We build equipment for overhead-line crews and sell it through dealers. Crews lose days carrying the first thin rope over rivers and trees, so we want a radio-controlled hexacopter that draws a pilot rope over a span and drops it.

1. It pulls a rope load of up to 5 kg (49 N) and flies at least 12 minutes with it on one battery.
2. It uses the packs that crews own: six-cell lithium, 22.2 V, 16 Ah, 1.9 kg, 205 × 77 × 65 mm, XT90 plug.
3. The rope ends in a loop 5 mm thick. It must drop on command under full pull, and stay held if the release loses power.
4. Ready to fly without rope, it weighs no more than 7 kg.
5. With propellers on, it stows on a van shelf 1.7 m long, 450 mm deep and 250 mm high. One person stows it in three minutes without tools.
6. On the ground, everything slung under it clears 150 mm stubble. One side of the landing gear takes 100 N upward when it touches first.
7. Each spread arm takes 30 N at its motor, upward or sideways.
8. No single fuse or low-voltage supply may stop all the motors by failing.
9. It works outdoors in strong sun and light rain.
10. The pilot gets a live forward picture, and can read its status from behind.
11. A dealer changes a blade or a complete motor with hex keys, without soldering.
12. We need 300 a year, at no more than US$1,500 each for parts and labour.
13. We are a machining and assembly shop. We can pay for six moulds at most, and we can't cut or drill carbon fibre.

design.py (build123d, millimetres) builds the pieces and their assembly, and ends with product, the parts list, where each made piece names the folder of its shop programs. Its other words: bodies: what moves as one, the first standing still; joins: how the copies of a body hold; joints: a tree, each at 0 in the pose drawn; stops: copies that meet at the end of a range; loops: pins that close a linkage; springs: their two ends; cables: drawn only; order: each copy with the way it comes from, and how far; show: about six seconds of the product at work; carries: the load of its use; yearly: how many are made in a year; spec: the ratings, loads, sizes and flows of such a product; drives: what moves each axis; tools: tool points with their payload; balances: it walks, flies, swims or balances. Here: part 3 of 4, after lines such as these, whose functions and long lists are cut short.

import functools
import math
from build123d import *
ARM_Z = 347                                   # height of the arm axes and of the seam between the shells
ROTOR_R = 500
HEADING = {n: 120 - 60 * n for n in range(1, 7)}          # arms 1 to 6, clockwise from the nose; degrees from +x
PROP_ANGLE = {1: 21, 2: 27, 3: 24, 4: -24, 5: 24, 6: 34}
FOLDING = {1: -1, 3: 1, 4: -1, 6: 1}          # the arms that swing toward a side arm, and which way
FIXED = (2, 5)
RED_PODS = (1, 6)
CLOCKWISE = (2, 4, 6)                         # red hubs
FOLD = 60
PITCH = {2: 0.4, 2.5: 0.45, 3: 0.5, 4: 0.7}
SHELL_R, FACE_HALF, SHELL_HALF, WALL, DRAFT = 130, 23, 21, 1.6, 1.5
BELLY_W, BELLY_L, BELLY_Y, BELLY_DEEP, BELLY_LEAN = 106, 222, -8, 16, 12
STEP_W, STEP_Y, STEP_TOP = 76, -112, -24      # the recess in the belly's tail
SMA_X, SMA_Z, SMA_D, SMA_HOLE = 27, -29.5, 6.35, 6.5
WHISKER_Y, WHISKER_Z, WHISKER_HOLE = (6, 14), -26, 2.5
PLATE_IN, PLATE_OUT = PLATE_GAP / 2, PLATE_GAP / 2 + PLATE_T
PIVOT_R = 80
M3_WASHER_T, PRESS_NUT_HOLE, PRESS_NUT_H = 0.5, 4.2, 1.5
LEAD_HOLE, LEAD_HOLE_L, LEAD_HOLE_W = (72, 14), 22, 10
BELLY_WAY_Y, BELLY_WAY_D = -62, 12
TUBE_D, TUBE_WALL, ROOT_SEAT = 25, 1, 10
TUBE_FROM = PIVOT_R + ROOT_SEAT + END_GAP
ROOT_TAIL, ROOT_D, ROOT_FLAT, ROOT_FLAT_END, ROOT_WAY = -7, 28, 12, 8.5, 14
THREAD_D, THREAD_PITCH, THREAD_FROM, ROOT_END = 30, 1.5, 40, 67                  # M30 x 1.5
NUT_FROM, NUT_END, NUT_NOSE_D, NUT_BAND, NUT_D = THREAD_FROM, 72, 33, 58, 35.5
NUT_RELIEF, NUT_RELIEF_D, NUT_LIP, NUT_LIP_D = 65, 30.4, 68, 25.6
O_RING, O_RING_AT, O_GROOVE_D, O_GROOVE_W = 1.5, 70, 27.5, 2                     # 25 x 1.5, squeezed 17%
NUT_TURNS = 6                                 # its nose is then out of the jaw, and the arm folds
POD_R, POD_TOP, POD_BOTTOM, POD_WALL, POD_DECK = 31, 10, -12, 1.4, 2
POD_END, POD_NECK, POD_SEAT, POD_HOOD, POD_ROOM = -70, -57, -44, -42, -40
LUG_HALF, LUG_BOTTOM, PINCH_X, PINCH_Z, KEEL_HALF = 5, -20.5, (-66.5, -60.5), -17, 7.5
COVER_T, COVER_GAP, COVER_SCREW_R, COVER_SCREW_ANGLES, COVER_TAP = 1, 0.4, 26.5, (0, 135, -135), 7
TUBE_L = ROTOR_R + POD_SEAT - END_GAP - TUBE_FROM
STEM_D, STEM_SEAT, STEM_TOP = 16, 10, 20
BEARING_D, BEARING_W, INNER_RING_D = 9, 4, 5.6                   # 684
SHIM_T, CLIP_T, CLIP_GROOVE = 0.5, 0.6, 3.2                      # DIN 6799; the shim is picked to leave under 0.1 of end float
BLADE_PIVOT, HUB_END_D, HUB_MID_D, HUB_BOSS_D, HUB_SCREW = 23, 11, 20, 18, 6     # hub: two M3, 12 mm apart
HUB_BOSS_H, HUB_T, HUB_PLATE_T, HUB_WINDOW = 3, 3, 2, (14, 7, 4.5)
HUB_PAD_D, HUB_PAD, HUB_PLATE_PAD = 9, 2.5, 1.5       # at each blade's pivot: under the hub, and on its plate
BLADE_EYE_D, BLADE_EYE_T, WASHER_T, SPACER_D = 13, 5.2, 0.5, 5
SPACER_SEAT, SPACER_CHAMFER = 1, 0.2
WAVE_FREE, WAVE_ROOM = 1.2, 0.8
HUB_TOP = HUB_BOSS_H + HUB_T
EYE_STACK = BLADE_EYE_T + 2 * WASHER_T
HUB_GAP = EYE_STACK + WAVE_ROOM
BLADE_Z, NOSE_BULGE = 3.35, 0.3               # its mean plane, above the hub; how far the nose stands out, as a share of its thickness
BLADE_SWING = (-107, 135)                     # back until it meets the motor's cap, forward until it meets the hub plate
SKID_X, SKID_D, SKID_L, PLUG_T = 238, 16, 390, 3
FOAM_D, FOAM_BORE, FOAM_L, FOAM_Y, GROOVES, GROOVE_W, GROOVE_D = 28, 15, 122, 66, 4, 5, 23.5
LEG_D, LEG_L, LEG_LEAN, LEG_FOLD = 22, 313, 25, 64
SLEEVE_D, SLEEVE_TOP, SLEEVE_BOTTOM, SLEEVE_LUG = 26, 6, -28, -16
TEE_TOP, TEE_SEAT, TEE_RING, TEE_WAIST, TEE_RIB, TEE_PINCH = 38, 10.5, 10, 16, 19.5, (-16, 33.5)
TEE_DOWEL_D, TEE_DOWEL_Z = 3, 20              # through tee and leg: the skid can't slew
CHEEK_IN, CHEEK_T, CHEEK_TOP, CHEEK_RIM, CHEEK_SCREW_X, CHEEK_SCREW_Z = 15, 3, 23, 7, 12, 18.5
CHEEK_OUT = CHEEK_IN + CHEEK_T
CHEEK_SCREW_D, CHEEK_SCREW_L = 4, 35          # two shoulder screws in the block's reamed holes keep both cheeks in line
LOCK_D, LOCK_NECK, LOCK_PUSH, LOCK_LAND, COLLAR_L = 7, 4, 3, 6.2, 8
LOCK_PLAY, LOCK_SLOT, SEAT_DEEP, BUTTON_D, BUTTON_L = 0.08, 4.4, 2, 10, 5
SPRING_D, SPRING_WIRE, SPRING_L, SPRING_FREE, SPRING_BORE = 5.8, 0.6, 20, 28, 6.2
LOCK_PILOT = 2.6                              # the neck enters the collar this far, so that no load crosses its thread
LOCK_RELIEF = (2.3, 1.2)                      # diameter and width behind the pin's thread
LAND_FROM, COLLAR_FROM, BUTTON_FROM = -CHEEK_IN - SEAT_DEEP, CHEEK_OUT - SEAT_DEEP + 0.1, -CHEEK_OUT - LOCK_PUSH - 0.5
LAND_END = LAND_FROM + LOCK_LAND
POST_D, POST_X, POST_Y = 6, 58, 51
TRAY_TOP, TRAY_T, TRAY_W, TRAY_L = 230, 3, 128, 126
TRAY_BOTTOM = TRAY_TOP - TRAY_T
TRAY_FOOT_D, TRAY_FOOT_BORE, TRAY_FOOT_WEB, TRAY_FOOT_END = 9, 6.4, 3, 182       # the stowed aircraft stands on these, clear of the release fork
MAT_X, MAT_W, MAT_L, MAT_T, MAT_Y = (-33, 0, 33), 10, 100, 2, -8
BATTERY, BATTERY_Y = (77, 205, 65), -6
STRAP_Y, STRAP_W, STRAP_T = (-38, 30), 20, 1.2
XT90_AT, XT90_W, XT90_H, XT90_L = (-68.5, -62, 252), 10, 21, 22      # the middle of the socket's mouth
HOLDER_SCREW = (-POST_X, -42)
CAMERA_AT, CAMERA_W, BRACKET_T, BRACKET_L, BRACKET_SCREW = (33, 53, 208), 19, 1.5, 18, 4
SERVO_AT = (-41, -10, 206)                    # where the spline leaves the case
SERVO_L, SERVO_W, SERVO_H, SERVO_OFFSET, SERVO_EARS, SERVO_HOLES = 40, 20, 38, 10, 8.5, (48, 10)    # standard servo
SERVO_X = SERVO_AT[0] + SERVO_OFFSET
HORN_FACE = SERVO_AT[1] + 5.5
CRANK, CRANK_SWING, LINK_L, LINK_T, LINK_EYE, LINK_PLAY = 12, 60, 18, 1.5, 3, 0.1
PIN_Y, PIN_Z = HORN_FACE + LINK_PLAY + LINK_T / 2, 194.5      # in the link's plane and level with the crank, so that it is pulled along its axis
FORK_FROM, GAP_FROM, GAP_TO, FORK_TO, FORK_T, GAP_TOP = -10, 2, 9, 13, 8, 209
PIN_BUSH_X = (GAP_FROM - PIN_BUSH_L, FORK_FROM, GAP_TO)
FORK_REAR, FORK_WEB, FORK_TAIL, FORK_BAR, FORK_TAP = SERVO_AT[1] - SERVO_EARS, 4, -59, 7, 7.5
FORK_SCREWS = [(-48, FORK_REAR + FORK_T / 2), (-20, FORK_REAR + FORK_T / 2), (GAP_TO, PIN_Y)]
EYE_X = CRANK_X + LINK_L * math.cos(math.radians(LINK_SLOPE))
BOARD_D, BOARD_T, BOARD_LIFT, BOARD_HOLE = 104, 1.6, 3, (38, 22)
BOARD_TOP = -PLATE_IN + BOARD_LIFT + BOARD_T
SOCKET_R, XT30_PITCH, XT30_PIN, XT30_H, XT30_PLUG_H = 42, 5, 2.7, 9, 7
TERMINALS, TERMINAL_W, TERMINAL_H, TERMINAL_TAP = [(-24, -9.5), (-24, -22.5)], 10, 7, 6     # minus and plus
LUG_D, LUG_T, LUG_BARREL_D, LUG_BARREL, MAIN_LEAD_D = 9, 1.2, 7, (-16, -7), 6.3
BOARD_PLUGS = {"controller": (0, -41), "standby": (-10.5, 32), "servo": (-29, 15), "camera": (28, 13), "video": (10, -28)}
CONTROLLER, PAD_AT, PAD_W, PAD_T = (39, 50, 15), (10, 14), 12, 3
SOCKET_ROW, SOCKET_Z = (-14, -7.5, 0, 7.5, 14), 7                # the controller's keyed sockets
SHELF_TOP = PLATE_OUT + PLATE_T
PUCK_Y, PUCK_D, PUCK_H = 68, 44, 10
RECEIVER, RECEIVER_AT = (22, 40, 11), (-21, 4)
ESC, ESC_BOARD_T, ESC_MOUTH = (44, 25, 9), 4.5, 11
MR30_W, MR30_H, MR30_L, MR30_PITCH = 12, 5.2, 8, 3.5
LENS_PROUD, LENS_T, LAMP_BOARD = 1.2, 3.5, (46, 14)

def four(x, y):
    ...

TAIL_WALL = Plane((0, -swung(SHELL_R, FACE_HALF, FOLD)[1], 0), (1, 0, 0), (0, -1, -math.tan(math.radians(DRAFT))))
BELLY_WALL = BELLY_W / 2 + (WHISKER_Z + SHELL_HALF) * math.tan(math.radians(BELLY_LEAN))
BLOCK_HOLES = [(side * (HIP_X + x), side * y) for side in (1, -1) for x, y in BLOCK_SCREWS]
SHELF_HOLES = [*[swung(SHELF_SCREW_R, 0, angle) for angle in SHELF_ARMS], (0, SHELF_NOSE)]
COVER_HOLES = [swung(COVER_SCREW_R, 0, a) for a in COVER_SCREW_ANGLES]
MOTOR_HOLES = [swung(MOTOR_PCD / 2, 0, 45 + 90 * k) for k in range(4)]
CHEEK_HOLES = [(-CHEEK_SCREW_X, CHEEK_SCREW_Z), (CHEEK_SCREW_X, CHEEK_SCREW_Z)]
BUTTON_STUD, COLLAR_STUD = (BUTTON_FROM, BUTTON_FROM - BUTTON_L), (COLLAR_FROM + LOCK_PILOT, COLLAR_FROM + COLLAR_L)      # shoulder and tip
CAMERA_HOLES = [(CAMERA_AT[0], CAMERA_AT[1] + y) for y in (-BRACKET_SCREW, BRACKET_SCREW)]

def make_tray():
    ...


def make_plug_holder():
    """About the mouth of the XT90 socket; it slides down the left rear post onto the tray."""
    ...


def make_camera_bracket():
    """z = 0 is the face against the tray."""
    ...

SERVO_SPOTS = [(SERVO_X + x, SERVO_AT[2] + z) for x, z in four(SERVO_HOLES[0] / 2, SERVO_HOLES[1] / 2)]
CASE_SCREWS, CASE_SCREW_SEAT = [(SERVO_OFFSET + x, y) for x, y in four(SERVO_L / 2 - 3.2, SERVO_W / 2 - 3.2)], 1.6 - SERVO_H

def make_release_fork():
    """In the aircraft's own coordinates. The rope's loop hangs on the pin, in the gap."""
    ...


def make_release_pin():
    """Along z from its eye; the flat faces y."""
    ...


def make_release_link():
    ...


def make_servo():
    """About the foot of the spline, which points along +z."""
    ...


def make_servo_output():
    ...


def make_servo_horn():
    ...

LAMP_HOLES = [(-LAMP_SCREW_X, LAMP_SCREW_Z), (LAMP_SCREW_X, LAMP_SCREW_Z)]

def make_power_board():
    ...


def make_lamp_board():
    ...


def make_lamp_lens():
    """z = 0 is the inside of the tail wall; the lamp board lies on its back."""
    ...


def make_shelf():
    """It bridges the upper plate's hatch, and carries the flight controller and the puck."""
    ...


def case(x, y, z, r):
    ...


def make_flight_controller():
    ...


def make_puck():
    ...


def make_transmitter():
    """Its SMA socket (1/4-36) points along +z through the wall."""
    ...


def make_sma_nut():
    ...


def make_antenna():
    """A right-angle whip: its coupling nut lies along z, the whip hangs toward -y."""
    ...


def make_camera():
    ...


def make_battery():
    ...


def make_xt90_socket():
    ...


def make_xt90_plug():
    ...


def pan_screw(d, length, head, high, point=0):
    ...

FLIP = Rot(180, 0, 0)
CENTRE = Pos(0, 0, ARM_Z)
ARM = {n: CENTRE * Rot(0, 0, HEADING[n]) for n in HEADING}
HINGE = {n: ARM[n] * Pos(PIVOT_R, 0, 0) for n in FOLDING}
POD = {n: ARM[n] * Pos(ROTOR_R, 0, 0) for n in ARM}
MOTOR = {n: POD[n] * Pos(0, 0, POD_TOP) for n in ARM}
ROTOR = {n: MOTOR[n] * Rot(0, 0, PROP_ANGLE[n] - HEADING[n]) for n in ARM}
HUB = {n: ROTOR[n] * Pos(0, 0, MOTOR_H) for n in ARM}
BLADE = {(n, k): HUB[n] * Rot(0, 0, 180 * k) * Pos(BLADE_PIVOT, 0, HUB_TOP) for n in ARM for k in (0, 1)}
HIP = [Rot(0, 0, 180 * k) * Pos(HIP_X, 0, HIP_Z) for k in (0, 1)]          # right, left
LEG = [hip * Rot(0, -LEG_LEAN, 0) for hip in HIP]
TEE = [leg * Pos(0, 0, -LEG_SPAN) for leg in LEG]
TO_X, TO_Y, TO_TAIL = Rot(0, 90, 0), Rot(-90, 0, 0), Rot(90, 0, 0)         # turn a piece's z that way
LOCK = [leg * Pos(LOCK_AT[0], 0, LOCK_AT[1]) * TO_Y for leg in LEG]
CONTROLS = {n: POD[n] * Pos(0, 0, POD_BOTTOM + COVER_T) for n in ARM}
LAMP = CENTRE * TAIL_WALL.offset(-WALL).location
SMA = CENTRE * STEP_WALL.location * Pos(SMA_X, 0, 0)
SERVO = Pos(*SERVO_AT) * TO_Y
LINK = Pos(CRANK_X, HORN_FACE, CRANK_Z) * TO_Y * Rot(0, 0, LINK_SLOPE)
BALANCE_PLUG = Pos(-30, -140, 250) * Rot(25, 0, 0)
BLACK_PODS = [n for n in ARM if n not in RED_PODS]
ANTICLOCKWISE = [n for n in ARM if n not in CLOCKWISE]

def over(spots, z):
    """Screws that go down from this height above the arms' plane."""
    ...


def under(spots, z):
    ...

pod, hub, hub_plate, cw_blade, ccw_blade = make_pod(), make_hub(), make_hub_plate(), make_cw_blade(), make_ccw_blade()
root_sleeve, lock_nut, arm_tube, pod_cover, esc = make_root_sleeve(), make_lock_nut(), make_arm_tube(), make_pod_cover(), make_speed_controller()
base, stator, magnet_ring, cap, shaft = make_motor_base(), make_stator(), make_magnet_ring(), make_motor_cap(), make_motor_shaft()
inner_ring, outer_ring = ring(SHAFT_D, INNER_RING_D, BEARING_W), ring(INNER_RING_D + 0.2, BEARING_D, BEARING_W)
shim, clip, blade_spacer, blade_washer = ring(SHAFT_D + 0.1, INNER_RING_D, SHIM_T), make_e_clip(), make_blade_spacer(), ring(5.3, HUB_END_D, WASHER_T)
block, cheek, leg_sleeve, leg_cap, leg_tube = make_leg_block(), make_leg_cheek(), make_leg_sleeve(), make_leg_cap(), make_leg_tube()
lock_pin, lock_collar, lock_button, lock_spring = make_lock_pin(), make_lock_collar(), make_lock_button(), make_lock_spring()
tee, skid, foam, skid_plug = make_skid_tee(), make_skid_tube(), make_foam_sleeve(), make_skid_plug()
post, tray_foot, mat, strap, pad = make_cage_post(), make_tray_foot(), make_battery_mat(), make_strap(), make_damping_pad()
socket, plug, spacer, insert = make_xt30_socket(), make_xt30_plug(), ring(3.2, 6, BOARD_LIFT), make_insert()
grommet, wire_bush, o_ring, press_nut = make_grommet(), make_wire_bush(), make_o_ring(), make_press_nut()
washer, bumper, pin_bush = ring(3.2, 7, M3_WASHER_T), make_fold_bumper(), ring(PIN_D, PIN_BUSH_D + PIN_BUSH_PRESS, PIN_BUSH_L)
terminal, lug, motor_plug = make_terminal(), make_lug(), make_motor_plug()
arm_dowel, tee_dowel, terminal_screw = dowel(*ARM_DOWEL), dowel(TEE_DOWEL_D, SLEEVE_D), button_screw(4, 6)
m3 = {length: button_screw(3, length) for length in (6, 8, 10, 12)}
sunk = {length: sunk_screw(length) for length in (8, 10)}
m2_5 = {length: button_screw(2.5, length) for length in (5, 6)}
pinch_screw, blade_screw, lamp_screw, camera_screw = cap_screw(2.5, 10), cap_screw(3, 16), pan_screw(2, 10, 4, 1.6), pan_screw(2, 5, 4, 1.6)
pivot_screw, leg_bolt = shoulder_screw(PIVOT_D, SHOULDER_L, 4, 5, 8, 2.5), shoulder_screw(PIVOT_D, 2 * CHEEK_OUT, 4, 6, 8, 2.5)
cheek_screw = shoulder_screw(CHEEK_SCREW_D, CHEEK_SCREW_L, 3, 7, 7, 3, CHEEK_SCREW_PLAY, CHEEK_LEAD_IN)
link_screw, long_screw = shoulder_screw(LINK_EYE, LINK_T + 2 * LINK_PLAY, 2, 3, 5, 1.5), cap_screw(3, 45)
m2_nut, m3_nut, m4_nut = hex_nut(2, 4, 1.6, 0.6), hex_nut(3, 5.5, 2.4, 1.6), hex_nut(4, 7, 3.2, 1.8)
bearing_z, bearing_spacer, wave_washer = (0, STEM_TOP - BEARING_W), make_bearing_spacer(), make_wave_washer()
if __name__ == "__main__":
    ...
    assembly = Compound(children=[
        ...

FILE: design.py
        *[POD[n] * Pos(0, 0, POD_BOTTOM) * pod_cover for n in ARM],  # Pod cover
        *[POD[n] * Pos(x, y, POD_BOTTOM) * FLIP * m2_5[6] for n in ARM for x, y in COVER_HOLES],  # Cover screw
        *[CONTROLS[n] * esc for n in ARM],  # Speed controller
        *[CONTROLS[n] * motor_plug for n in ARM],  # Motor plug
        *[MOTOR[n] * base for n in ARM],  # Motor base
        *[MOTOR[n] * Pos(x, y, -POD_DECK) * FLIP * m3[8] for n in ARM for x, y in MOTOR_HOLES],  # Motor screw
        *[MOTOR[n] * stator for n in ARM],  # Stator
        *[MOTOR[n] * Pos(0, 0, z) * outer_ring for n in ARM for z in bearing_z],  # Bearing outer ring
        *[ROTOR[n] * Pos(0, 0, z) * inner_ring for n in ARM for z in bearing_z],  # Bearing inner ring
        *[ROTOR[n] * Pos(0, 0, BEARING_W) * bearing_spacer for n in ARM],  # Bearing spacer
        *[ROTOR[n] * magnet_ring for n in ARM],  # Magnet ring
        *[ROTOR[n] * cap for n in ARM],  # Motor cap
        *[ROTOR[n] * shaft for n in ARM],  # Motor shaft
        *[ROTOR[n] * Pos(0, 0, -SHIM_T) * shim for n in ARM],  # Shaft shim
        *[ROTOR[n] * Pos(0, 0, -SHIM_T - CLIP_T) * clip for n in ARM],  # Shaft clip
        *[HUB[n] * hub for n in CLOCKWISE],  # Red hub
        *[HUB[n] * hub for n in ANTICLOCKWISE],  # Black hub
        *[HUB[n] * Pos(0, 0, HUB_TOP + HUB_GAP) * hub_plate for n in CLOCKWISE],  # Red hub plate
        *[HUB[n] * Pos(0, 0, HUB_TOP + HUB_GAP) * hub_plate for n in ANTICLOCKWISE],  # Black hub plate
        *[HUB[n] * Pos(x, 0, HUB_TOP) * m3[10] for n in ARM for x in (HUB_SCREW, -HUB_SCREW)],  # Hub screw
        *[place * Pos(0, 0, -SPACER_SEAT) * blade_spacer for place in BLADE.values()],  # Blade spacer
        *[place * Pos(0, 0, z) * blade_washer for z in (0, EYE_STACK - WASHER_T) for place in BLADE.values()],  # Blade washer

        *[place * Pos(0, 0, EYE_STACK - (WAVE_FREE - WAVE_ROOM) / 2) * wave_washer for place in BLADE.values()],  # Wave washer
        *[place * Pos(0, 0, HUB_GAP + HUB_PLATE_T + HUB_PLATE_PAD) * blade_screw for place in BLADE.values()],  # Blade screw
        *[BLADE[n, k] * Pos(0, 0, BLADE_Z) * cw_blade for n in CLOCKWISE for k in (0, 1)],  # CW blade
        *[BLADE[n, k] * Pos(0, 0, BLADE_Z) * ccw_blade for n in ANTICLOCKWISE for k in (0, 1)],  # CCW blade
        *[hip * block for hip in HIP],  # Leg block
        *[place * m3[10] for place in over(BLOCK_HOLES, -PLATE_IN)],  # Block screw
        *[hip * Pos(0, y, 0) * TO_TAIL * cheek for hip in HIP for y in (-CHEEK_IN, CHEEK_OUT)],  # Leg cheek
        *[hip * Pos(x, CHEEK_SCREW_L - CHEEK_OUT, z) * TO_TAIL * cheek_screw for hip in HIP for x, z in CHEEK_HOLES],  # Cheek screw
        *[hip * Pos(x, CHEEK_OUT, z) * TO_Y * washer for hip in HIP for x, z in CHEEK_HOLES],  # Cheek washer
        *[hip * Pos(x, CHEEK_OUT + M3_WASHER_T, z) * TO_Y * m3_nut for hip in HIP for x, z in CHEEK_HOLES],  # Cheek nut
        *[hip * Pos(0, CHEEK_OUT, 0) * TO_TAIL * leg_bolt for hip in HIP],  # Leg bolt
        *[hip * Pos(0, CHEEK_OUT, 0) * TO_Y * m4_nut for hip in HIP],  # Leg nut
        *[leg * leg_sleeve for leg in LEG],  # Leg sleeve
        *[leg * Pos(0, 0, SLEEVE_TOP) * leg_cap for leg in LEG],  # Leg cap
        *[leg * Pos(0, 0, SLEEVE_TOP - LEG_L) * leg_tube for leg in LEG],  # Leg tube
        *[place * lock_pin for place in LOCK],  # Lock pin
        *[place * Pos(0, 0, COLLAR_FROM) * lock_collar for place in LOCK],  # Lock collar
        *[place * Pos(0, 0, BUTTON_FROM) * FLIP * lock_button for place in LOCK],  # Lock button
        *[place * Pos(0, 0, LAND_END) * lock_spring for place in LOCK],  # Lock spring
        *[place * tee for place in TEE],  # Skid tee
        *[place * Pos(TEE_PINCH[0], -LUG_HALF, TEE_PINCH[1]) * TO_TAIL * pinch_screw for place in TEE],  # Tee pinch screw
        *[place * Pos(0, -SLEEVE_D / 2, TEE_DOWEL_Z) * TO_Y * tee_dowel for place in TEE],  # Tee dowel
        *[place * TO_Y * Pos(0, 0, -SKID_L / 2) * skid for place in TEE],  # Skid tube
        *[place * end * Pos(0, 0, FOAM_Y) * foam for place in TEE for end in (TO_Y, TO_TAIL)],  # Foam sleeve
        *[place * end * Pos(0, 0, SKID_L / 2) * skid_plug for place in TEE for end in (TO_Y, TO_TAIL)],  # Skid plug
        *[Pos(x, y, TRAY_TOP) * post for x, y in four(POST_X, POST_Y)],  # Cage post
        *[place * long_screw for place in over(four(POST_X, POST_Y), PLATE_OUT + M3_WASHER_T)],  # Post screw
        Pos(0, 0, TRAY_BOTTOM) * make_tray(),  # Battery tray-1
        *[Pos(x, y, TRAY_BOTTOM) * tray_foot for x, y in four(POST_X, POST_Y)],  # Tray foot
        *[Pos(x, y, TRAY_BOTTOM - TRAY_FOOT_WEB) * FLIP * m3[12] for x, y in four(POST_X, POST_Y)],  # Tray screw
        *[Pos(x, MAT_Y, TRAY_TOP) * mat for x in MAT_X],  # Battery mat
        Pos(0, BATTERY_Y, TRAY_TOP + MAT_T) * make_battery(),  # Battery-1
        *[Pos(0, y, TRAY_TOP) * strap for y in STRAP_Y],  # Battery strap
        Pos(*XT90_AT) * make_plug_holder(),  # Plug holder-1
        Pos(*HOLDER_SCREW, TRAY_BOTTOM) * FLIP * pan_screw(2.9, 9.5, 5.5, 2.4, 2.3),  # Holder screw-1
        Pos(*XT90_AT) * make_xt90_socket(),  # Power socket-1
        Pos(*XT90_AT) * make_xt90_plug(),  # Battery plug-1
        BALANCE_PLUG * TO_TAIL * case(20, 6, 22, 1),  # Balance plug-1
        Pos(*CAMERA_AT[:2], TRAY_BOTTOM) * make_camera_bracket(),  # Camera bracket-1
        *[Pos(x, y, TRAY_TOP) * sunk[10] for x, y in CAMERA_HOLES],  # Bracket screw
        *[Pos(x, y, TRAY_BOTTOM - BRACKET_T) * FLIP * m3_nut for x, y in CAMERA_HOLES],  # Bracket nut
        Pos(*CAMERA_AT) * make_camera(),  # Camera-1
        *[Pos(*CAMERA_AT) * Rot(0, a, 0) * Pos(0, 0, CAMERA_W / 2 + BRACKET_T) * camera_screw for a in (90, -90)],  # Camera screw
        Pos(0, 0, 0) * make_release_fork(),  # Release fork-1
        *[Pos(x, y, TRAY_TOP) * sunk[8] for x, y in FORK_SCREWS],  # Fork screw
        *[Pos(x, PIN_Y, PIN_Z) * TO_X * pin_bush for x in PIN_BUSH_X],  # Pin bush
        SERVO * make_servo(),  # Servo case-1
        SERVO * make_servo_output(),  # Servo output-1
        *[SERVO * Pos(x, y, CASE_SCREW_SEAT) * FLIP * lamp_screw for x, y in CASE_SCREWS],  # Case screw
        *[Pos(x, FORK_REAR - 2.5, z) * TO_TAIL * m2_5[6] for x, z in SERVO_SPOTS],  # Servo screw
        SERVO * Rot(0, 0, 90 - CRANK_SWING / 2) * make_servo_horn(),  # Servo horn-1
        SERVO * Pos(0, 0, HORN_FACE - SERVO_AT[1]) * m3[6],  # Horn screw-1
        LINK * Pos(0, 0, LINK_PLAY) * make_release_link(),  # Release link-1
        *[LINK * Pos(x, 0, 0) * link_screw for x in (0, LINK_L)],  # Link screw
        Pos(EYE_X, PIN_Y, PIN_Z) * TO_X * make_release_pin(),  # Release pin-1
        CENTRE * Pos(0, 0, BOARD_TOP - BOARD_T) * make_power_board(),  # Power board-1
        *[place * spacer for place in over(four(*BOARD_HOLE), -PLATE_IN)],  # Spacer
        *[place * m3[8] for place in over(four(*BOARD_HOLE), BOARD_TOP)],  # Board screw
        *[place * press_nut for place in under(four(*BOARD_HOLE), -PLATE_OUT) + under(SHELF_HOLES, PLATE_IN)],  # Press nut
        *[ARM[n] * Pos(SOCKET_R, 0, BOARD_TOP) * socket for n in ARM],  # Arm socket
        *[ARM[n] * Pos(SOCKET_R, 0, BOARD_TOP + XT30_H) * plug for n in ARM],  # Arm plug
        *[place * terminal for place in over(TERMINALS, BOARD_TOP)],  # Main terminal
        *[place * lug for place in over(TERMINALS, BOARD_TOP + TERMINAL_H)],  # Main lug
        *[place * terminal_screw for place in over(TERMINALS, BOARD_TOP + TERMINAL_H + LUG_T)],  # Terminal screw
        CENTRE * Pos(0, 0, PLATE_OUT) * make_shelf(),  # Shelf-1
        *[place * m3[6] for place in over(SHELF_HOLES, SHELF_TOP)],  # Shelf screw
        *[place * pad for place in over(four(*PAD_AT), SHELF_TOP)],  # Damping pad
        CENTRE * Pos(0, 0, SHELF_TOP + PAD_T) * make_flight_controller(),  # Flight controller-1
        CENTRE * Pos(0, PUCK_Y, SHELF_TOP) * make_puck(),  # Positioning puck-1
        CENTRE * Pos(*RECEIVER_AT, WALL - SHELL_HALF - BELLY_DEEP) * case(*RECEIVER, 2),  # Receiver-1
        SMA * Pos(0, 0, -WALL) * make_transmitter(),  # Video transmitter-1
        SMA * make_sma_nut(),  # Socket nut-1
        SMA * Pos(0, 0, 5 - WALL) * make_antenna(),  # Antenna-1
        LAMP * make_lamp_lens(),  # Lamp lens-1
        LAMP * Pos(0, 0, -LENS_T - BOARD_T) * make_lamp_board(),  # Lamp board-1
        *[LAMP * Pos(x, y, WALL) * lamp_screw for x, y in LAMP_HOLES],  # Lamp screw
        *[LAMP * Pos(x, y, -LENS_T - BOARD_T) * FLIP * m2_nut for x, y in LAMP_HOLES],  # Lamp nut
    ])


# ================================================================ the product
UP, DOWN, FORE, AFT, RIGHT, LEFT = (0, 0, 1), (0, 0, -1), (0, 1, 0), (0, -1, 0), (1, 0, 0), (-1, 0, 0)
HINGE_NUMBER = {n: k + 1 for k, n in enumerate(FOLDING)}
SIDES = {1: "right", 2: "left"}
NUT_OPEN, NUT_OFF = 360 * NUT_TURNS, 360 * (ROOT_END - NUT_FROM) / THREAD_PITCH
CORNER = {1: 1, 6: 2, 4: 3, 3: 4}             # which of four like pieces belongs to a folding arm


def point(place, x=0, y=0, z=0):
    return [round(v, 3) for v in (place * Pos(x, y, z)).position]


def way(place, direction):
    return [round(v, 5) for v in ((place * Pos(*direction)).position - place.position).normalized()]


def copies(name, count, group=1):
    """The names of one group of a piece's copies."""
    return [f"{name}-{(group - 1) * count + k + 1}" for k in range(count)]


def pod_of(n):
    return f"Red pod-{RED_PODS.index(n) + 1}" if n in RED_PODS else f"Black pod-{BLACK_PODS.index(n) + 1}"


def hub_of(n, piece="hub"):
    return f"{'Red' if n in CLOCKWISE else 'Black'} {piece}-{(n + 1) // 2}"


def blades_of(n):
    return copies("CW blade" if n in CLOCKWISE else "CCW blade", 2, (n + 1) // 2)


def washers_of(n):
    """Those under a rotor's blades, then those on them."""
    return copies("Blade washer", 2, n) + copies("Blade washer", 2, n + len(ARM))


def carrier(n):
    return f"arm {n}" if n in FOLDING else "frame"


def sense(n):
    return -1 if n in CLOCKWISE else 1


def lined_up(n):
    """The turn that lays a propeller along its arm."""
    return sense(n) * (HEADING[n] - PROP_ANGLE[n]) % 180


def made(folder, material, finish, **more):
    return {"folder": folder, "material": material, "finish": finish, **more}


def bought(name, finish, material, grams, **more):
    return {"bought": name, "finish": finish, "material": material, "grams": grams, **more}


def standard(name, finish="blackened steel"):
    return {"bought": name, "finish": finish}


def thread(male, d, start, end, pitch=None):
    return {"male": male, "d": d, "pitch": pitch or PITCH[d], "from": list(start), "to": list(end)}


ALU, HARD_ALU, LAMINATE, STAINLESS = "aluminium 6061-T6", "aluminium 7075-T6", "phenolic laminate", "stainless steel 303"
BLACK, RED, CARBON = "#1b1b1d anodised aluminium", "#c81e1e anodised aluminium", "#2c2c2e plastic"
MOTOR_NAME = "frameless brushless outrunner motor 5008 KV340, 24 slots, 28 magnets, 22.2 V 550 W"
SERVO_NAME = "metal-geared standard servo 40 x 20 x 38, 250:1, 5 V 2.5 A, 2 N m"
# The black screws are blackened stainless steel. Each screw without a lock nut has a nylon locking patch, and the lock collars and buttons go on with thread-locker.
# Both boards are varnished against rain; the shells shed it, but are not sealed.
PIECES = {
    "Canopy": made("canopy", "ASA", "#101216 gloss plastic"),
    "Belly shell": made("belly_shell", "ASA", "#101216 gloss plastic"),
    "Lower plate": made("lower_plate", LAMINATE, CARBON),
    "Upper plate": made("upper_plate", LAMINATE, CARBON),
    "Pillar": made("pillar", HARD_ALU, BLACK),
    "Tube saddle": made("tube_saddle", ALU, BLACK),
    "Saddle cap": made("saddle_cap", ALU, BLACK),
    "Lock jaw": made("lock_jaw", HARD_ALU, BLACK),
    "Pivot bush": made("pivot_bush", "phosphor bronze", "bronze"),
    "Root sleeve": made("root_sleeve", ALU, BLACK, threads=[thread(True, THREAD_D, (0, 0, THREAD_FROM), (0, 0, ROOT_END), THREAD_PITCH)]),
    "Lock nut": made("lock_nut", ALU, "#2e2e33 anodised aluminium", threads=[thread(False, THREAD_D, (0, 0, NUT_FROM), (0, 0, NUT_RELIEF), THREAD_PITCH)]),
    "Red pod": made("pod", ALU, RED),
    "Black pod": made("pod", ALU, BLACK),
    "Pod cover": made("pod_cover", "aluminium 5052-H32", BLACK),
    "Motor base": made("motor_base", ALU, BLACK),
    "Motor cap": made("motor_cap", ALU, BLACK),
    "Motor shaft": made("motor_shaft", "stainless steel 420", "steel"),
    "Bearing spacer": made("bearing_spacer", ALU, "aluminium"),
    "Red hub": made("hub", ALU, RED),
    "Black hub": made("hub", ALU, BLACK),
    "Red hub plate": made("hub_plate", ALU, RED),
    "Black hub plate": made("hub_plate", ALU, BLACK),
    "Blade spacer": made("blade_spacer", "brass C360", "brass"),
    "CW blade": made("cw_blade", "PA6-GF30", "#36383d plastic"),
    "CCW blade": made("ccw_blade", "PA6-GF30", "#36383d plastic"),
    "Leg block": made("leg_block", ALU, BLACK),
    "Leg cheek": made("leg_cheek", HARD_ALU, BLACK),
    "Leg sleeve": made("leg_sleeve", ALU, BLACK),
    "Leg cap": made("leg_cap", ALU, RED),
    "Lock pin": made("lock_pin", STAINLESS, "stainless steel",
                     threads=[thread(True, 3, (0, 0, shoulder + math.copysign(LOCK_RELIEF[1], tip)), (0, 0, tip)) for shoulder, tip in (BUTTON_STUD, COLLAR_STUD)]),
    "Lock button": made("lock_button", ALU, BLACK, threads=[thread(False, 3, (0, 0, 0), (0, 0, BUTTON_L))]),
    "Lock collar": made("lock_collar", STAINLESS, "stainless steel", threads=[thread(False, 3, (0, 0, LOCK_PILOT), (0, 0, COLLAR_L))]),
    "Lock spring": made("lock_spring", "stainless steel 304", "stainless steel"),
    "Skid tee": made("skid_tee", ALU, BLACK),
    "Foam sleeve": made("foam_sleeve", "foam", "black foam", inside="#e6c619 foam"),
    "Cage post": made("cage_post", ALU, BLACK),
    "Tray foot": made("tray_foot", ALU, BLACK),
    "Battery tray": made("battery_tray", LAMINATE, CARBON),
    "Battery mat": made("battery_mat", "rubber EPDM", "black rubber"),
    "Plug holder": made("plug_holder", "PA12", "black plastic"),
    "Camera bracket": made("camera_bracket", "aluminium 5052-H32", BLACK),
    "Release fork": made("release_fork", ALU, "#a8a6a2 anodised aluminium"),
    "Release link": made("release_link", "brass C260", "brass"),
    "Release pin": made("release_pin", STAINLESS, "stainless steel"),
    "Power board": made("power_board", "FR4", "black plastic"),
    "Lamp board": made("lamp_board", "FR4", "white plastic"),
    "Lamp lens": made("lamp_lens", "PC", "#f0d2c3 plastic"),
    "Shelf": made("shelf", LAMINATE, CARBON),
    "Damping pad": made("damping_pad", "foam", "grey foam"),

    **{name: bought(f"roll-wrapped carbon fibre tube {d} x {TUBE_WALL}, ordered cut to {length}{more}", CARBON, "carbon fibre", grams) for name, d, length, more, grams in (
        ("Arm tube", TUBE_D, TUBE_L, " and drilled", 43), ("Leg tube", LEG_D, LEG_L, " and drilled", 32), ("Skid tube", SKID_D, SKID_L, "", 28))},
    "Arm dowel": standard("ISO2338 2.5x6", "stainless steel"),
    "Tee dowel": standard("ISO2338 3x26"),
    "Stator": bought(MOTOR_NAME, "copper", "steel", 78),
    "Magnet ring": bought(MOTOR_NAME, "#1b1b1d paint", "steel", 50),
    "Bearing outer ring": standard("BEARING 684", "steel"),
    "Bearing inner ring": standard("BEARING 684", "steel"),
    "Shaft shim": bought("shim washer 4 x 5.6 x 0.5", "brass", "brass", 0.05),
    "Shaft clip": standard("DIN6799 3.2", "stainless steel"),
    "Speed controller": bought("sensorless brushless speed controller 6S 40 A with MR30 socket, coated", "#1d3f73 plastic", "FR4", 24),
    "Motor plug": bought("MR30 three-pole cable plug, 30 A", "#f0c81e plastic", "PA6", 1.2),
    "Blade washer": bought("acetal thrust washer 5.3 x 11 x 0.5", "black plastic", "acetal (POM)", 0.05),
    "Wave washer": bought("curved spring washer 5.3 x 11 x 0.25, 1.2 high, 17-7 PH", "stainless steel", "stainless steel", 0.15, flexible=True),
    **{name: standard("ISO7089 M3") for name in ("Washer", "Cheek washer")},
    "Friction ring": standard(f"ORING {TUBE_D}x{O_RING}", "black rubber") | {"material": "rubber EPDM"},
    "Fold bumper": bought("push-in rubber bumper 8 x 2.5 for a 4 mm hole in 2 mm sheet, 70 Shore A", "black rubber", "rubber EPDM", 0.15),
    "Pin bush": bought("self-lubricating polymer plain bearing 4 x 5.5 x 4", "dark grey plastic", "acetal (POM)", 0.06),
    "Press nut": bought("broaching nut M3 for laminate, knurled shank", "stainless steel", "stainless steel", 0.3, threads=[thread(False, 3, (0, 0, -PRESS_NUT_H), (0, 0, PRESS_NUT_H))]),
    "Plate grommet": bought("grommet for a 12 mm hole in 2 mm sheet", "black rubber", "rubber EPDM", 0.3),
    "Grommet": bought("oval grommet for a 22 x 10 slot", "black rubber", "rubber EPDM", 0.5),
    "Wire bush": bought("nylon snap bushing for a 15 mm hole", "black plastic", "PA6", 0.3),
    "Skid plug": bought("ribbed end plug for 16 x 1 tube", "#444448 rubber", "rubber", 2),
    "Battery": bought("lithium polymer battery 6S 22.2 V 16 Ah 15C with protection board and thermistor", "#5f6266 plastic", "plastic", 1900),
    "Battery strap": bought("hook-and-loop battery strap 20 x 350 with buckle", "black fabric", "fabric", 8),
    "Power socket": bought("XT90 connector, male, 90 A, 120 A peak", "#f0941e plastic", "PA6", 8),
    "Battery plug": bought("XT90-S anti-spark connector, female, 90 A, 120 A peak", "#f0a81e plastic", "PA6", 8),
    "Balance plug": bought("JST XH 7-pole balance plug with grip", "white plastic", "PA6", 2),
    "Arm socket": bought("XT30 board socket, 30 A", "#f0c81e plastic", "PA6", 1),
    "Arm plug": bought("XT30 cable plug, 30 A", "#f0c81e plastic", "PA6", 1),
    "Main terminal": bought("press-fit power terminal 10 x 10, M4, 16 pins, 180 A", "tin", "brass", 5.5, threads=[thread(False, 4, (0, 0, TERMINAL_H), (0, 0, TERMINAL_H - TERMINAL_TAP))]),
    "Main lug": bought("crimp ring terminal M4 for 8 AWG, sleeved", "tin", "copper", 2.5),
    "Flight controller": bought("flight controller with gyroscopes, accelerometers, barometer, two supply inputs and current-limited ports, 5 V 2.5 W", "dark grey plastic", "ABS", 40),
    "Positioning puck": bought("satellite receiver with compass, 5 V 0.5 W", "black plastic", "ABS", 24),
    "Receiver": bought("2.4 GHz diversity radio receiver, 5 V 0.5 W", "black plastic", "ABS", 12),
    "Video transmitter": bought("5.8 GHz video transmitter with SMA socket, 5 V 2 W", "brass", "aluminium", 12, threads=[thread(True, SMA_D, (0, 0, 0), (0, 0, 10), 0.706)]),
    "Socket nut": bought("SMA panel nut 1/4-36", "brass", "brass", 0.4, threads=[thread(False, SMA_D, (0, 0, 0), (0, 0, 2), 0.706)]),
    "Antenna": bought("5.8 GHz right-angle whip antenna, SMA", "black plastic", "TPE", 9, threads=[thread(False, SMA_D, (0, 0, 0), (0, 0, 5), 0.706)]),
    "Camera": bought("19 mm video camera, 5 V 1 W", "black plastic", "ABS", 9,
                     threads=[thread(False, 2, (s * CAMERA_W / 2, 0, 0), (s * (CAMERA_W / 2 - 4.5), 0, 0)) for s in (1, -1)]),
    "Servo case": bought(SERVO_NAME, "black plastic", "PA6", 55, threads=[thread(False, 2, (x, y, CASE_SCREW_SEAT), (x, y, CASE_SCREW_SEAT + 12)) for x, y in CASE_SCREWS]),
    "Servo output": bought(SERVO_NAME, "brass", "brass", 2, threads=[thread(False, 3, (0, 0, 4), (0, 0, -3))]),
    "Servo horn": bought("aluminium servo horn, 25-tooth spline", "aluminium", "aluminium", 1.2, threads=[thread(False, 2, (CRANK, 0, 5.5), (CRANK, 0, 2.5))]),
    "Spacer": bought("nylon spacer 3.2 x 6 x 3", "white plastic", "PA6", 0.1),
    "Pivot screw": bought("shoulder screw 5 x 6, M4, class 12.9, zinc flake coated", "zinc steel", "steel", 2.3, threads=[thread(True, 4, (0, 0, 0), (0, 0, -5))]),
    "Leg bolt": bought("shoulder screw 5 e9 x 36, M4", "blackened steel", "stainless steel", 7, threads=[thread(True, 4, (0, 0, 0), (0, 0, -6))]),
    "Cheek screw": bought("shoulder screw 4 e9 x 35, M3", "stainless steel", "stainless steel", 4.6, threads=[thread(True, 3, (0, 0, 0), (0, 0, -7))]),
    "Link screw": bought("shoulder screw 3 x 1.7, M2", "stainless steel", "stainless steel", 0.4, threads=[thread(True, 2, (0, 0, 0), (0, 0, -3))]),
    "Canopy insert": standard("INSERT M3x4", "brass"),
    **{name: standard("ISO10511 M3") for name in ("Bracket nut", "Cheek nut")},
    "Leg nut": standard("ISO10511 M4"),
    "Lamp nut": standard("ISO10511 M2", "stainless steel"),
    "Holder screw": standard("TAPPING 2.9x9.5"),
    "Blade screw": standard("ISO4762 M3x16"),
    "Bracket screw": standard("ISO10642 M3x10"),
    "Fork screw": standard("ISO10642 M3x8"),
    **{name: standard("ISO7045 M2x10", "stainless steel") for name in ("Lamp screw", "Case screw")},
    "Terminal screw": standard("ISO7380 M4x6", "stainless steel"),
    "Camera screw": standard("ISO7045 M2x5"),
    **{name: standard("ISO4762 M3x45") for name in ("Shell screw", "Post screw")},
    **{name: standard("ISO4762 M2.5x10") for name in ("Pod pinch screw", "Tee pinch screw", "Clamp screw")},
    **{f"{name} screw": standard(f"ISO7380 M2.5x{length}") for name, length in {"Pod key": 5, "Cover": 6, "Servo": 6}.items()},
    **{f"{name} screw": standard(f"ISO7380 M3x{length}") for name, length in {
        "Hub": 10, "Block": 10, "Tray": 12, "Saddle": 8, "Jaw": 8, "Motor": 8, "Board": 8, "Shelf": 6, "Horn": 6}.items()}}

BODIES, JOINS, JOINTS, STOPS, SPRINGS, DRIVES = {"frame": ["Lower plate-1"]}, [], [], [], [], []
for n in ARM:
    outer_rings, inner_rings = copies("Bearing outer ring", 2, n), copies("Bearing inner ring", 2, n)
    BODIES.setdefault(carrier(n), []).extend(
        [pod_of(n), *[f"{name}-{n}" for name in ("Arm tube", "Arm dowel", "Wire bush", "Pod cover", "Speed controller", "Motor plug", "Motor base", "Stator")], *outer_rings,
         *copies("Pod pinch screw", 2, n), *copies("Pod key screw", 2, n), *copies("Cover screw", 3, n), *copies("Motor screw", 4, n)])
    BODIES[f"rotor {n}"] = [*[f"{name}-{n}" for name in ("Motor cap", "Magnet ring", "Motor shaft", "Bearing spacer", "Shaft shim", "Shaft clip")], *inner_rings, hub_of(n), hub_of(n, "hub plate"),
                            *copies("Hub screw", 2, n), *copies("Blade spacer", 2, n), *washers_of(n), *copies("Wave washer", 2, n), *copies("Blade screw", 2, n)]
    JOINS += [[pod_of(n), f"Arm tube-{n}", "clamp"], [f"Speed controller-{n}", f"Pod cover-{n}", "glue"], [f"Stator-{n}", f"Motor base-{n}", "glue"],
              [f"Magnet ring-{n}", f"Motor cap-{n}", "glue"], [f"Motor shaft-{n}", f"Motor cap-{n}", "press"], [f"Shaft clip-{n}", f"Motor shaft-{n}", "snap"],
              *[[name, f"Motor base-{n}", "press"] for name in outer_rings], [f"Motor plug-{n}", f"Speed controller-{n}", "press"],
              [f"Wire bush-{n}", pod_of(n), "snap"], [f"Arm socket-{n}", "Power board-1", "solder"], [f"Arm plug-{n}", f"Arm socket-{n}", "press"]]
    if n in FOLDING:
        k, neighbour = HINGE_NUMBER[n], 2 if n < 4 else 5
        BODIES[carrier(n)] += [f"Root sleeve-{k}", f"Pivot screw-{k}", f"Pivot screw-{k + 4}"]
        BODIES[f"nut {n}"] = [f"Lock nut-{k}", f"Friction ring-{k}"]
        JOINS += [[f"Arm tube-{n}", f"Root sleeve-{k}", "glue"], [f"Arm dowel-{n}", f"Root sleeve-{k}", "press"], *[[f"Pivot bush-{i}", f"Lock jaw-{k}", "glue"] for i in (k, k + 4)]]
        JOINS += [[f"Fold bumper-{CORNER[n]}", "Lower plate-1", "snap"], [f"Fold bumper-{CORNER[n] + 4}", "Upper plate-1", "snap"]]
        JOINTS += [{"name": f"fold {n}", "type": "hinge", "on": "frame", "moves": carrier(n), "at": point(HINGE[n]), "axis": [0, 0, FOLDING[n]], "range": [0, FOLD],
                    "after": {f"lock {n}": NUT_OPEN, f"rotor {n}": lined_up(n), f"rotor {neighbour}": lined_up(neighbour)}},
                   {"name": f"lock {n}", "type": "screw", "on": carrier(n), "moves": f"nut {n}", "at": point(HINGE[n], NUT_BAND), "axis": way(ARM[n], RIGHT),
                    "pitch": THREAD_PITCH, "range": [0, NUT_OFF], "comes_out": True, "holds_by": [f"Friction ring-{k}", f"Arm tube-{n}"]}]
        STOPS += [{"joint": f"fold {n}", "at": 0, "between": [f"Root sleeve-{k}", f"Lock jaw-{k}"]},
                  {"joint": f"fold {n}", "at": FOLD, "between": [f"Root sleeve-{k}", f"Pillar-{CORNER[n]}"]},
                  {"joint": f"lock {n}", "at": 0, "between": [f"Lock nut-{k}", f"Lock jaw-{k}"]}]
    else:
        JOINS += [[name, f"Arm tube-{n}", "clamp"] for name in copies("Saddle cap", 2, FIXED.index(n) + 1)]
        JOINS.append([f"Arm dowel-{n}", f"Tube saddle-{2 * FIXED.index(n) + 1}", "press"])
    JOINTS.append({"name": f"rotor {n}", "type": "hinge", "on": carrier(n), "moves": f"rotor {n}", "at": point(MOTOR[n], z=STEM_SEAT), "axis": [0, 0, sense(n)]})
    # Direct drive: 0.028 N m an ampere gives 0.45 N m at 16 A and 0.75 N m at 27 A.
    # Hovering with the rope takes 18 N a rotor: 4,750 rpm and 0.37 N m. At 6,000 rpm a rotor lifts 28 N and takes 0.59 N m.
    DRIVES.append({"joint": f"rotor {n}", "by": [f"Stator-{n}", f"Magnet ring-{n}"], "rated": 0.45, "peak": 0.75, "speed": 36000, "brake": False})
    for k, blade in enumerate(blades_of(n)):
        name = f"blade {n}{'ab'[k]}"
        BODIES[name] = [blade]
        JOINTS.append({"name": name, "type": "hinge", "on": f"rotor {n}", "moves": name, "at": point(BLADE[n, k], z=BLADE_Z), "axis": [0, 0, sense(n)],
                       "range": list(BLADE_SWING), "holds_by": [washers_of(n)[k + 2], blade]})

for k, side in SIDES.items():
    leg, lock = f"{side} leg", f"{side} leg lock"
    BODIES[leg] = [*[f"{name}-{k}" for name in ("Leg sleeve", "Leg cap", "Leg tube", "Lock spring", "Skid tee", "Tee pinch screw", "Tee dowel", "Skid tube")],
                   *copies("Foam sleeve", 2, k), *copies("Skid plug", 2, k)]
    BODIES[lock] = [f"Lock pin-{k}", f"Lock collar-{k}", f"Lock button-{k}"]
    JOINS += [[f"Leg tube-{k}", f"Leg sleeve-{k}", "glue"], [f"Leg cap-{k}", f"Leg tube-{k}", "glue"], [f"Skid tee-{k}", f"Leg tube-{k}", "clamp"], [f"Tee dowel-{k}", f"Skid tee-{k}", "press"],
              [f"Skid tube-{k}", f"Skid tee-{k}", "glue"], *[[name, f"Skid tube-{k}", "press"] for name in copies("Foam sleeve", 2, k) + copies("Skid plug", 2, k)]]
    JOINTS += [{"name": leg, "type": "hinge", "on": "frame", "moves": leg, "at": point(HIP[k - 1]), "axis": way(HIP[k - 1], AFT), "lifted": True,
                "range": [0, LEG_FOLD], "after": {lock: LOCK_PUSH}, "holds_by": [f"Lock pin-{k}", f"Leg cheek-{2 * k - 1}"]},
               {"name": lock, "type": "slide", "on": leg, "moves": lock, "at": point(LOCK[k - 1]), "axis": way(LOCK[k - 1], UP), "range": [0, LOCK_PUSH]}]
    STOPS += [{"joint": lock, "at": 0, "between": [f"Lock pin-{k}", f"Leg cheek-{2 * k - 1}"]}, {"joint": lock, "at": LOCK_PUSH, "between": [f"Lock pin-{k}", f"Leg sleeve-{k}"]},
              *[{"joint": leg, "at": end, "between": [f"Lock pin-{k}", f"Leg cheek-{2 * k - 1}"]} for end in (0, LEG_FOLD)]]
    SPRINGS.append({"copy": f"Lock spring-{k}", "from": [lock, point(LOCK[k - 1], z=LAND_END)], "to": [leg, point(LOCK[k - 1], z=LAND_END + SPRING_L)]})

BODIES |= {"horn": ["Servo output-1", "Servo horn-1", "Horn screw-1", "Link screw-1"], "link": ["Release link-1"], "pin": ["Release pin-1", "Link screw-2"]}
JOINTS += [{"name": "release", "type": "hinge", "on": "frame", "moves": "horn", "at": list(SERVO_AT), "axis": FORE, "range": [0, CRANK_SWING]},
           {"name": "link", "type": "hinge", "on": "horn", "moves": "link", "at": point(LINK, z=LINK_T / 2), "axis": FORE},
           {"name": "pin", "type": "slide", "on": "frame", "moves": "pin", "at": [FORK_FROM, PIN_Y, PIN_Z], "axis": LEFT, "range": [0, CRANK]}]
DRIVES.append({"joint": "release", "by": ["Servo case-1", "Servo output-1"], "rated": 0.7, "peak": 2, "speed": 300, "brake": False})
JOINS += [["Servo horn-1", "Servo output-1", "press"], ["Power socket-1", "Plug holder-1", "glue"], ["Battery plug-1", "Power socket-1", "press"],
          ["Positioning puck-1", "Shelf-1", "glue"], ["Receiver-1", "Belly shell-1", "glue"], *[[name, "Lower plate-1", "snap"] for name in [*copies("Grommet", 2), "Plate grommet-1"]],
          *[[name, "Lower plate-1" if k < 4 else "Upper plate-1", "press"] for k, name in enumerate(copies("Press nut", 7))],
          *[[name, "Release fork-1", "press"] for name in copies("Pin bush", 3)], *[[name, "Power board-1", "press"] for name in copies("Main terminal", 2)],
          *[[name, "Canopy-1", "press"] for name in copies("Canopy insert", 4)], *[[name, "Battery tray-1", "glue"] for name in copies("Battery mat", 3)],
          *[[name, other, "glue"] for name in copies("Damping pad", 4) for other in ("Shelf-1", "Flight controller-1")],
          *[[name, other, "tie"] for name in copies("Battery strap", 2) for other in ("Battery-1", "Battery tray-1")]]


def cable(d, colour, place, *stations, body="frame"):
    """Stations are a point and a direction at this place, and the body they lie on if it is not the cable's own."""
    return {"d": d, "finish": f"{colour} rubber", "through": [[(rest or [body])[0], point(place, *spot), way(place, heading)] for spot, heading, *rest in stations]}

# Rails
#   22.2 V (25.2 V full): battery, XT90, two 8 AWG leads with ring lugs, and the power board's terminals, shunts and planes. Loaded hover takes 58 A.
#     The flight controller reads the shunts and holds the sum to the XT90's ratings: 90 A, and 120 A for ten seconds, which gives all rotors 6,000 rpm.
#     Terminals, shunts and planes bear six peaks at once, 162 A. Every branch has its fuse; no one fuse can stop all the rotors.
#   5 V avionics, 0.75 A drawn, for flight controller, puck, receiver and lamp, has two feeds. None of its leads leaves the shell.
#     Main, 3 A: a 2 A fuse, a step-down converter set to 5.3 V, a Schottky diode, a latching plug and the ribbon to the controller's first input.
#     Standby, 1 A: a 1 A fuse, a 5 V converter, a diode, a latching plug and a lead, all its own, to the second input. It takes over when the main feed sinks by 0.3 V.
#   5 V servo, 3 A: a step-down converter behind a 2 A fuse.
#   5 V video, 1 A: a step-down converter behind a 1 A fuse, for camera and video transmitter.
# Loads
#   Each motor, 27 A peak: three phase wires and an MR30 plug to its own 40 A controller in the pod, which a 40 A fuse, an XT30 plug and two 16 AWG wires feed through the arm.
#   Each controller's throttle: a signal pair from the flight controller through the same arm. The motors have no encoders or brakes.
#   Servo: three-core lead from the power board; its signal, and the pack's voltage and current, pass in the flight controller's ribbon.
#   Puck, receiver and lamp: a lead each to a port of the flight controller, which limits each to 0.5 A; the lamp also has a resettable 0.1 A fuse.
#   Camera and transmitter: a lead each to the power board, which links their video.
# Stop: the radio disarms the controllers; pulling the XT90 plug isolates everything.
# Release: the flight controller opens it on the pilot's command, and by itself when a rotor dies or full thrust no longer holds height.
CABLES = []
PLUG_TOP, BOARD_PLUG_TOP, LATCH_PLUG_TOP, DECK_LEAD = BOARD_TOP + XT30_H + XT30_PLUG_H, BOARD_TOP + 6, BOARD_TOP + 9.5, SHELF_TOP + PAD_T + SOCKET_Z
ESC_END, HINGE_MOUTH, MOTOR_PLUG_Z = ROTOR_R - ESC[0] / 2, PIVOT_R + ROOT_TAIL + 1, POD_BOTTOM + COVER_T + ESC_BOARD_T + MR30_H / 2
for n in ARM:
    on = carrier(n)
    for side, colour in ((1, "red"), (-1, "black")):
        y = side * XT30_PITCH / 2
        CABLES.append(cable(3, colour, ARM[n], ((SOCKET_R, y, PLUG_TOP), UP, "frame"), ((SOCKET_R + 8.5, y, PLUG_TOP + 8.5), RIGHT, "frame"), ((HINGE_MOUTH + 2, y, 1), RIGHT),
                            ((TUBE_FROM + 10, y, 1), RIGHT), ((ROTOR_R + POD_END, 1.6 * y, 0), RIGHT), ((ROTOR_R + POD_ROOM, 1.8 * y, -1), (1, 0, -0.1)), ((ESC_END, 3 * y, -4.5), RIGHT), body=on))
    edge = CONTROLLER[0] / 2 if n in FIXED else CONTROLLER[1] / 2 / math.sin(math.radians(FOLD))
    CABLES.append(cable(1.6, "white", ARM[n], ((edge, 0, DECK_LEAD), RIGHT, "frame"), ((50, 0, DECK_LEAD), RIGHT, "frame"), ((60, 0, PLATE_IN), DOWN, "frame"), ((HINGE_MOUTH, 0, 4.5), RIGHT),
                        ((TUBE_FROM + 10, 0, 4.5), RIGHT), ((ROTOR_R + POD_END, 0, -5), RIGHT), ((ROTOR_R + POD_ROOM, 0, -5.2), RIGHT), ((ESC_END, 0, -7.5), RIGHT), body=on))
    for pole, y in ((-1, -2.8), (0, 0), (1, 2.8)):       # they run the length of the controller, so the cover can hang open while the plug is pulled
        CABLES.append(cable(2.6, "black", POD[n], ((ESC_MOUTH - MR30_L, pole * MR30_PITCH, MOTOR_PLUG_Z), LEFT), ((-29, y, -3.3), LEFT), ((-36.5, y, 3.5), UP), ((-36.5, y, 5.5), UP), ((-30, y, 12), RIGHT),
                            ((-25.5, y, 12), RIGHT), ((-19.5, y, POD_TOP + STEM_SEAT - 2), UP), body=on))
XT90_Z, HOLE_X, HOLE_Y = XT90_AT[2] - ARM_Z, *LEAD_HOLE
BATTERY_TAIL, LUG_Z = BATTERY_Y - BATTERY[1] / 2, BOARD_TOP + TERMINAL_H + LUG_BARREL_D / 2
XT90_BACK, LEAD_PASS = XT90_AT[1] + XT90_L, 4.5      # each main lead steps this far aside, so that the two cross ahead of the socket
# The XT90's chamfered end stands up and is minus, as on the pack's plug: black goes to the upper contact, red to the lower.
for (x, y), lane, pole, colour in zip(TERMINALS, (-11.5, -18.5), (5.5, -5.5), ("black", "red")):
    CABLES.append(cable(MAIN_LEAD_D, colour, CENTRE, ((x + LUG_BARREL[0], y, LUG_Z), LEFT), ((19 - HOLE_X, (y + lane) / 2, LUG_Z + 0.5), (-1, (lane - y) / 16, 0)), ((-HOLE_X, lane, LUG_Z - 18), DOWN),
                        ((-HOLE_X, lane, -SHELL_HALF - 5), DOWN), ((XT90_AT[0] + math.copysign(LEAD_PASS, pole), lane, XT90_Z + pole + lane - XT90_BACK), DOWN),
                        ((XT90_AT[0], XT90_BACK, XT90_Z + pole), AFT)))
    CABLES.append(cable(MAIN_LEAD_D, colour, CENTRE, ((XT90_AT[0], XT90_AT[1] - 16, XT90_Z + pole), AFT), ((XT90_AT[0], -100, XT90_Z + pole - 3), (0, -1, -0.2)),
                        ((-28, -137, XT90_Z + pole / 2 - 14), RIGHT), ((10, BATTERY_TAIL, XT90_Z + pole + 2), (0.3, 1, 0.2))))
FLOOR_LEAD, TAIL_LEAD, LAMP_PLUG_Y = -SHELL_HALF - 8, -CONTROLLER[1] / 2, TAIL_WALL.origin.Y + WALL + LENS_T + BOARD_T + 1
CABLES += [
    cable(3, "red", Pos(), ((-30, BATTERY_TAIL, 268), (0, -1, -0.2)), (point(BALANCE_PLUG), way(BALANCE_PLUG, AFT))),
    *[cable(1.3, colour, CENTRE, ((SERVO_X - SERVO_L / 2, SERVO_AT[1] - 33 + u, SERVO_AT[2] - ARM_Z), LEFT), ((u - 65, -30, SERVO_AT[2] - ARM_Z + 2), (0, 1, 0.3)),
            ((u - HOLE_X, -6.4, -110), UP), ((u - HOLE_X, -6.4, 2 - PLATE_IN), UP), ((u - 60, 4 - u, -4), (1, 0.9, 0.3)), ((-38, 15 - u, 5), RIGHT),
            ((BOARD_PLUGS["servo"][0] + u, BOARD_PLUGS["servo"][1], BOARD_PLUG_TOP), DOWN)) for u, colour in ((-1.4, "black"), (0, "red"), (1.4, "orange"))],
    cable(2, "black", CENTRE, ((CAMERA_AT[0], CAMERA_AT[1] - 8, CAMERA_AT[2] - ARM_Z), AFT), ((52, 22, CAMERA_AT[2] - ARM_Z), (1, -0.5, 0)), ((HOLE_X, HOLE_Y, -115), UP),
          ((HOLE_X, HOLE_Y, -PLATE_IN), UP), ((60, HOLE_Y, -2), (-1, 0, 0.3)), ((37, 13, 5), LEFT), ((*BOARD_PLUGS["camera"], BOARD_PLUG_TOP), DOWN)),
    cable(2, "black", CENTRE, ((*BOARD_PLUGS["video"], BOARD_PLUG_TOP), UP), ((9, -37, 6), AFT), ((2.5, BELLY_WAY_Y + 2, -10), DOWN), ((2.5, BELLY_WAY_Y + 2, -PLATE_OUT), DOWN),
          ((15, -65, FLOOR_LEAD), (1, -0.4, 0)), ((SMA_X, STEP_Y + WALL + 30, SMA_Z + 0.8), AFT)),
    cable(2, "grey", CENTRE, ((RECEIVER_AT[0], RECEIVER_AT[1] - RECEIVER[1] / 2, FLOOR_LEAD), AFT), ((-6, -50, FLOOR_LEAD), (0.3, -1, 0)), ((-2.5, BELLY_WAY_Y, -PLATE_OUT), UP),
          ((-2.5, BELLY_WAY_Y, PLATE_OUT), UP), ((-6, -50, DECK_LEAD), FORE), ((-8, TAIL_LEAD, DECK_LEAD), FORE)),
    cable(2.6, "grey", CENTRE, ((*BOARD_PLUGS["controller"], LATCH_PLUG_TOP), UP), ((*BOARD_PLUGS["controller"], PLATE_OUT), UP), ((0, -31, DECK_LEAD), FORE), ((0, TAIL_LEAD, DECK_LEAD), FORE)),
    *[cable(1.3, colour, CENTRE, ((BOARD_PLUGS["standby"][0] + u, BOARD_PLUGS["standby"][1], LATCH_PLUG_TOP), UP), ((u - 13, 39, PLATE_IN), UP), ((u - 13, 39, SHELF_TOP + 2), UP),
            ((u - 9, 31, DECK_LEAD), (0.4, -1, 0)), ((SOCKET_ROW[1] + u, -TAIL_LEAD, DECK_LEAD), AFT)) for u, colour in ((1.25, "red"), (-1.25, "black"))],
    *[cable(1.2, colour, CENTRE, ((u, LAMP_PLUG_Y, -1), FORE), ((2.5 + u, -78, 2), FORE), ((2.5 + u, -65, PLATE_IN), UP), ((6 + u, -52, DECK_LEAD), FORE), ((8 + u, TAIL_LEAD, DECK_LEAD), FORE))
      for u, colour in ((-1, "red"), (1, "black"))],
    cable(2, "black", CENTRE, ((7, PUCK_Y - PUCK_D / 2 + 1.1, SHELF_TOP + 4), AFT), ((7, -TAIL_LEAD, DECK_LEAD), AFT)),
    *[cable(1.6, "black", CENTRE, ((RECEIVER_AT[0] - RECEIVER[0] / 2, y, WHISKER_Z), LEFT), ((-BELLY_WALL - 3, y, WHISKER_Z), LEFT), ((-77, y + 12, -42), (-0.3, 0.2, -1)), ((x, y + 16, z), (-0.2, 0, -1)))
      for y, x, z in zip(WHISKER_Y, (-89, -87), (-108, -84))]]


def put(names, heading=None, travel=20, place=None):
    step = {"put": [names] if isinstance(names, str) else names}
    return step | ({"from": way(place or Pos(), heading), "travel": travel} if heading else {})


def group(name, *steps):
    return {"group": name, "steps": list(steps)}


# Each bell is spun, and balanced with epoxy putty inside its cap; a rotor's two blades are weighed, and paired within 0.02 g.
# Each pinned tube is pushed home, and drawn back until a pointed drift finds its hole; then the dowel or the key screws go in.
ORDER = []
for n in ARM:
    rings, cover, arm = list(zip(copies("Bearing outer ring", 2, n), copies("Bearing inner ring", 2, n))), f"Pod cover-{n}", ARM[n]
    ORDER += [group(f"bell {n}", put(f"Motor cap-{n}"), put(f"Motor shaft-{n}", UP, 35), put(f"Magnet ring-{n}", DOWN, 30)),
              group(f"motor {n}", put(f"Motor base-{n}"), put(list(rings[0]), DOWN), put(f"Bearing spacer-{n}", UP), put(list(rings[1]), UP), put(f"Stator-{n}", UP),
                    put(f"@bell {n}", UP, 35), put(f"Shaft shim-{n}", DOWN), put(f"Shaft clip-{n}", LEFT, 35, ROTOR[n])),
              group(f"pod {n}", put(pod_of(n)), put(f"@motor {n}", UP), put(copies("Motor screw", 4, n), DOWN, 35), put(f"Wire bush-{n}", LEFT, 40, arm)),
              group(f"cover {n}", put(cover), put(f"Speed controller-{n}", UP), {"put": [f"Motor plug-{n}"], "path": [[6 * v for v in way(arm, LEFT)], [0, 0, 20]]})]
    steps = [put(f"Arm tube-{n}")]
    if n in FOLDING:                           # the bond is pinned, wiped and cured before the nut slides on from the far end
        k = HINGE_NUMBER[n]
        ORDER += [group(f"nut {n}", put(f"Lock nut-{k}"), put(f"Friction ring-{k}", RIGHT, 10, arm)),
                  group(f"jaw {n}", put(f"Lock jaw-{k}"), *[{"put": [f"Pivot bush-{i}"], "path": [[0, 0, z], [40 * v for v in way(arm, LEFT)]]} for i, z in ((k, 7), (k + 4, -7))])]
        steps += [put(f"Root sleeve-{k}", LEFT, 70, arm), put(f"Arm dowel-{n}", DOWN), put(f"@nut {n}", RIGHT, TUBE_L, arm)]
    ORDER.append(group(f"arm {n}", *steps, put(f"@pod {n}", RIGHT, 40, arm), put(f"Pod key screw-{2 * n - 1}", FORE, 20, arm), put(f"Pod key screw-{2 * n}", AFT, 20, arm),
                       put(copies("Pod pinch screw", 2, n), AFT, 20, arm), put(f"@cover {n}", DOWN, 25), put(copies("Cover screw", 3, n), DOWN)))
for k in SIDES:
    leg, ends = LEG[k - 1], ((2 * k - 1, FORE), (2 * k, AFT))
    ORDER += [group(f"skid {k}", put(f"Skid tee-{k}"), put(f"Skid tube-{k}", FORE, 220, leg), *[put(f"Foam sleeve-{i}", end, 140, leg) for i, end in ends],
                    *[put(f"Skid plug-{i}", end, 20, leg) for i, end in ends]),
              group(f"leg {k}", put(f"Leg sleeve-{k}"), put(f"Leg tube-{k}", DOWN, 40, leg), put(f"Leg cap-{k}", UP, 20, leg), put(f"@skid {k}", DOWN, 35, leg),
                    put(f"Tee dowel-{k}", AFT, 30, leg), put(f"Tee pinch screw-{k}", AFT, 20, leg), put(f"Lock spring-{k}", AFT, 35, leg), put(f"Lock pin-{k}", AFT, 50, leg),
                    put(f"Leg cheek-{2 * k - 1}", AFT, 20, leg), put(f"Leg bolt-{k}", AFT, 50, leg), put(f"Leg cheek-{2 * k}", FORE, 20, leg), put(f"Leg nut-{k}", FORE, 20, leg),
                    put(f"Lock collar-{k}", FORE, 20, leg), put(f"Lock button-{k}", AFT, 20, leg))]
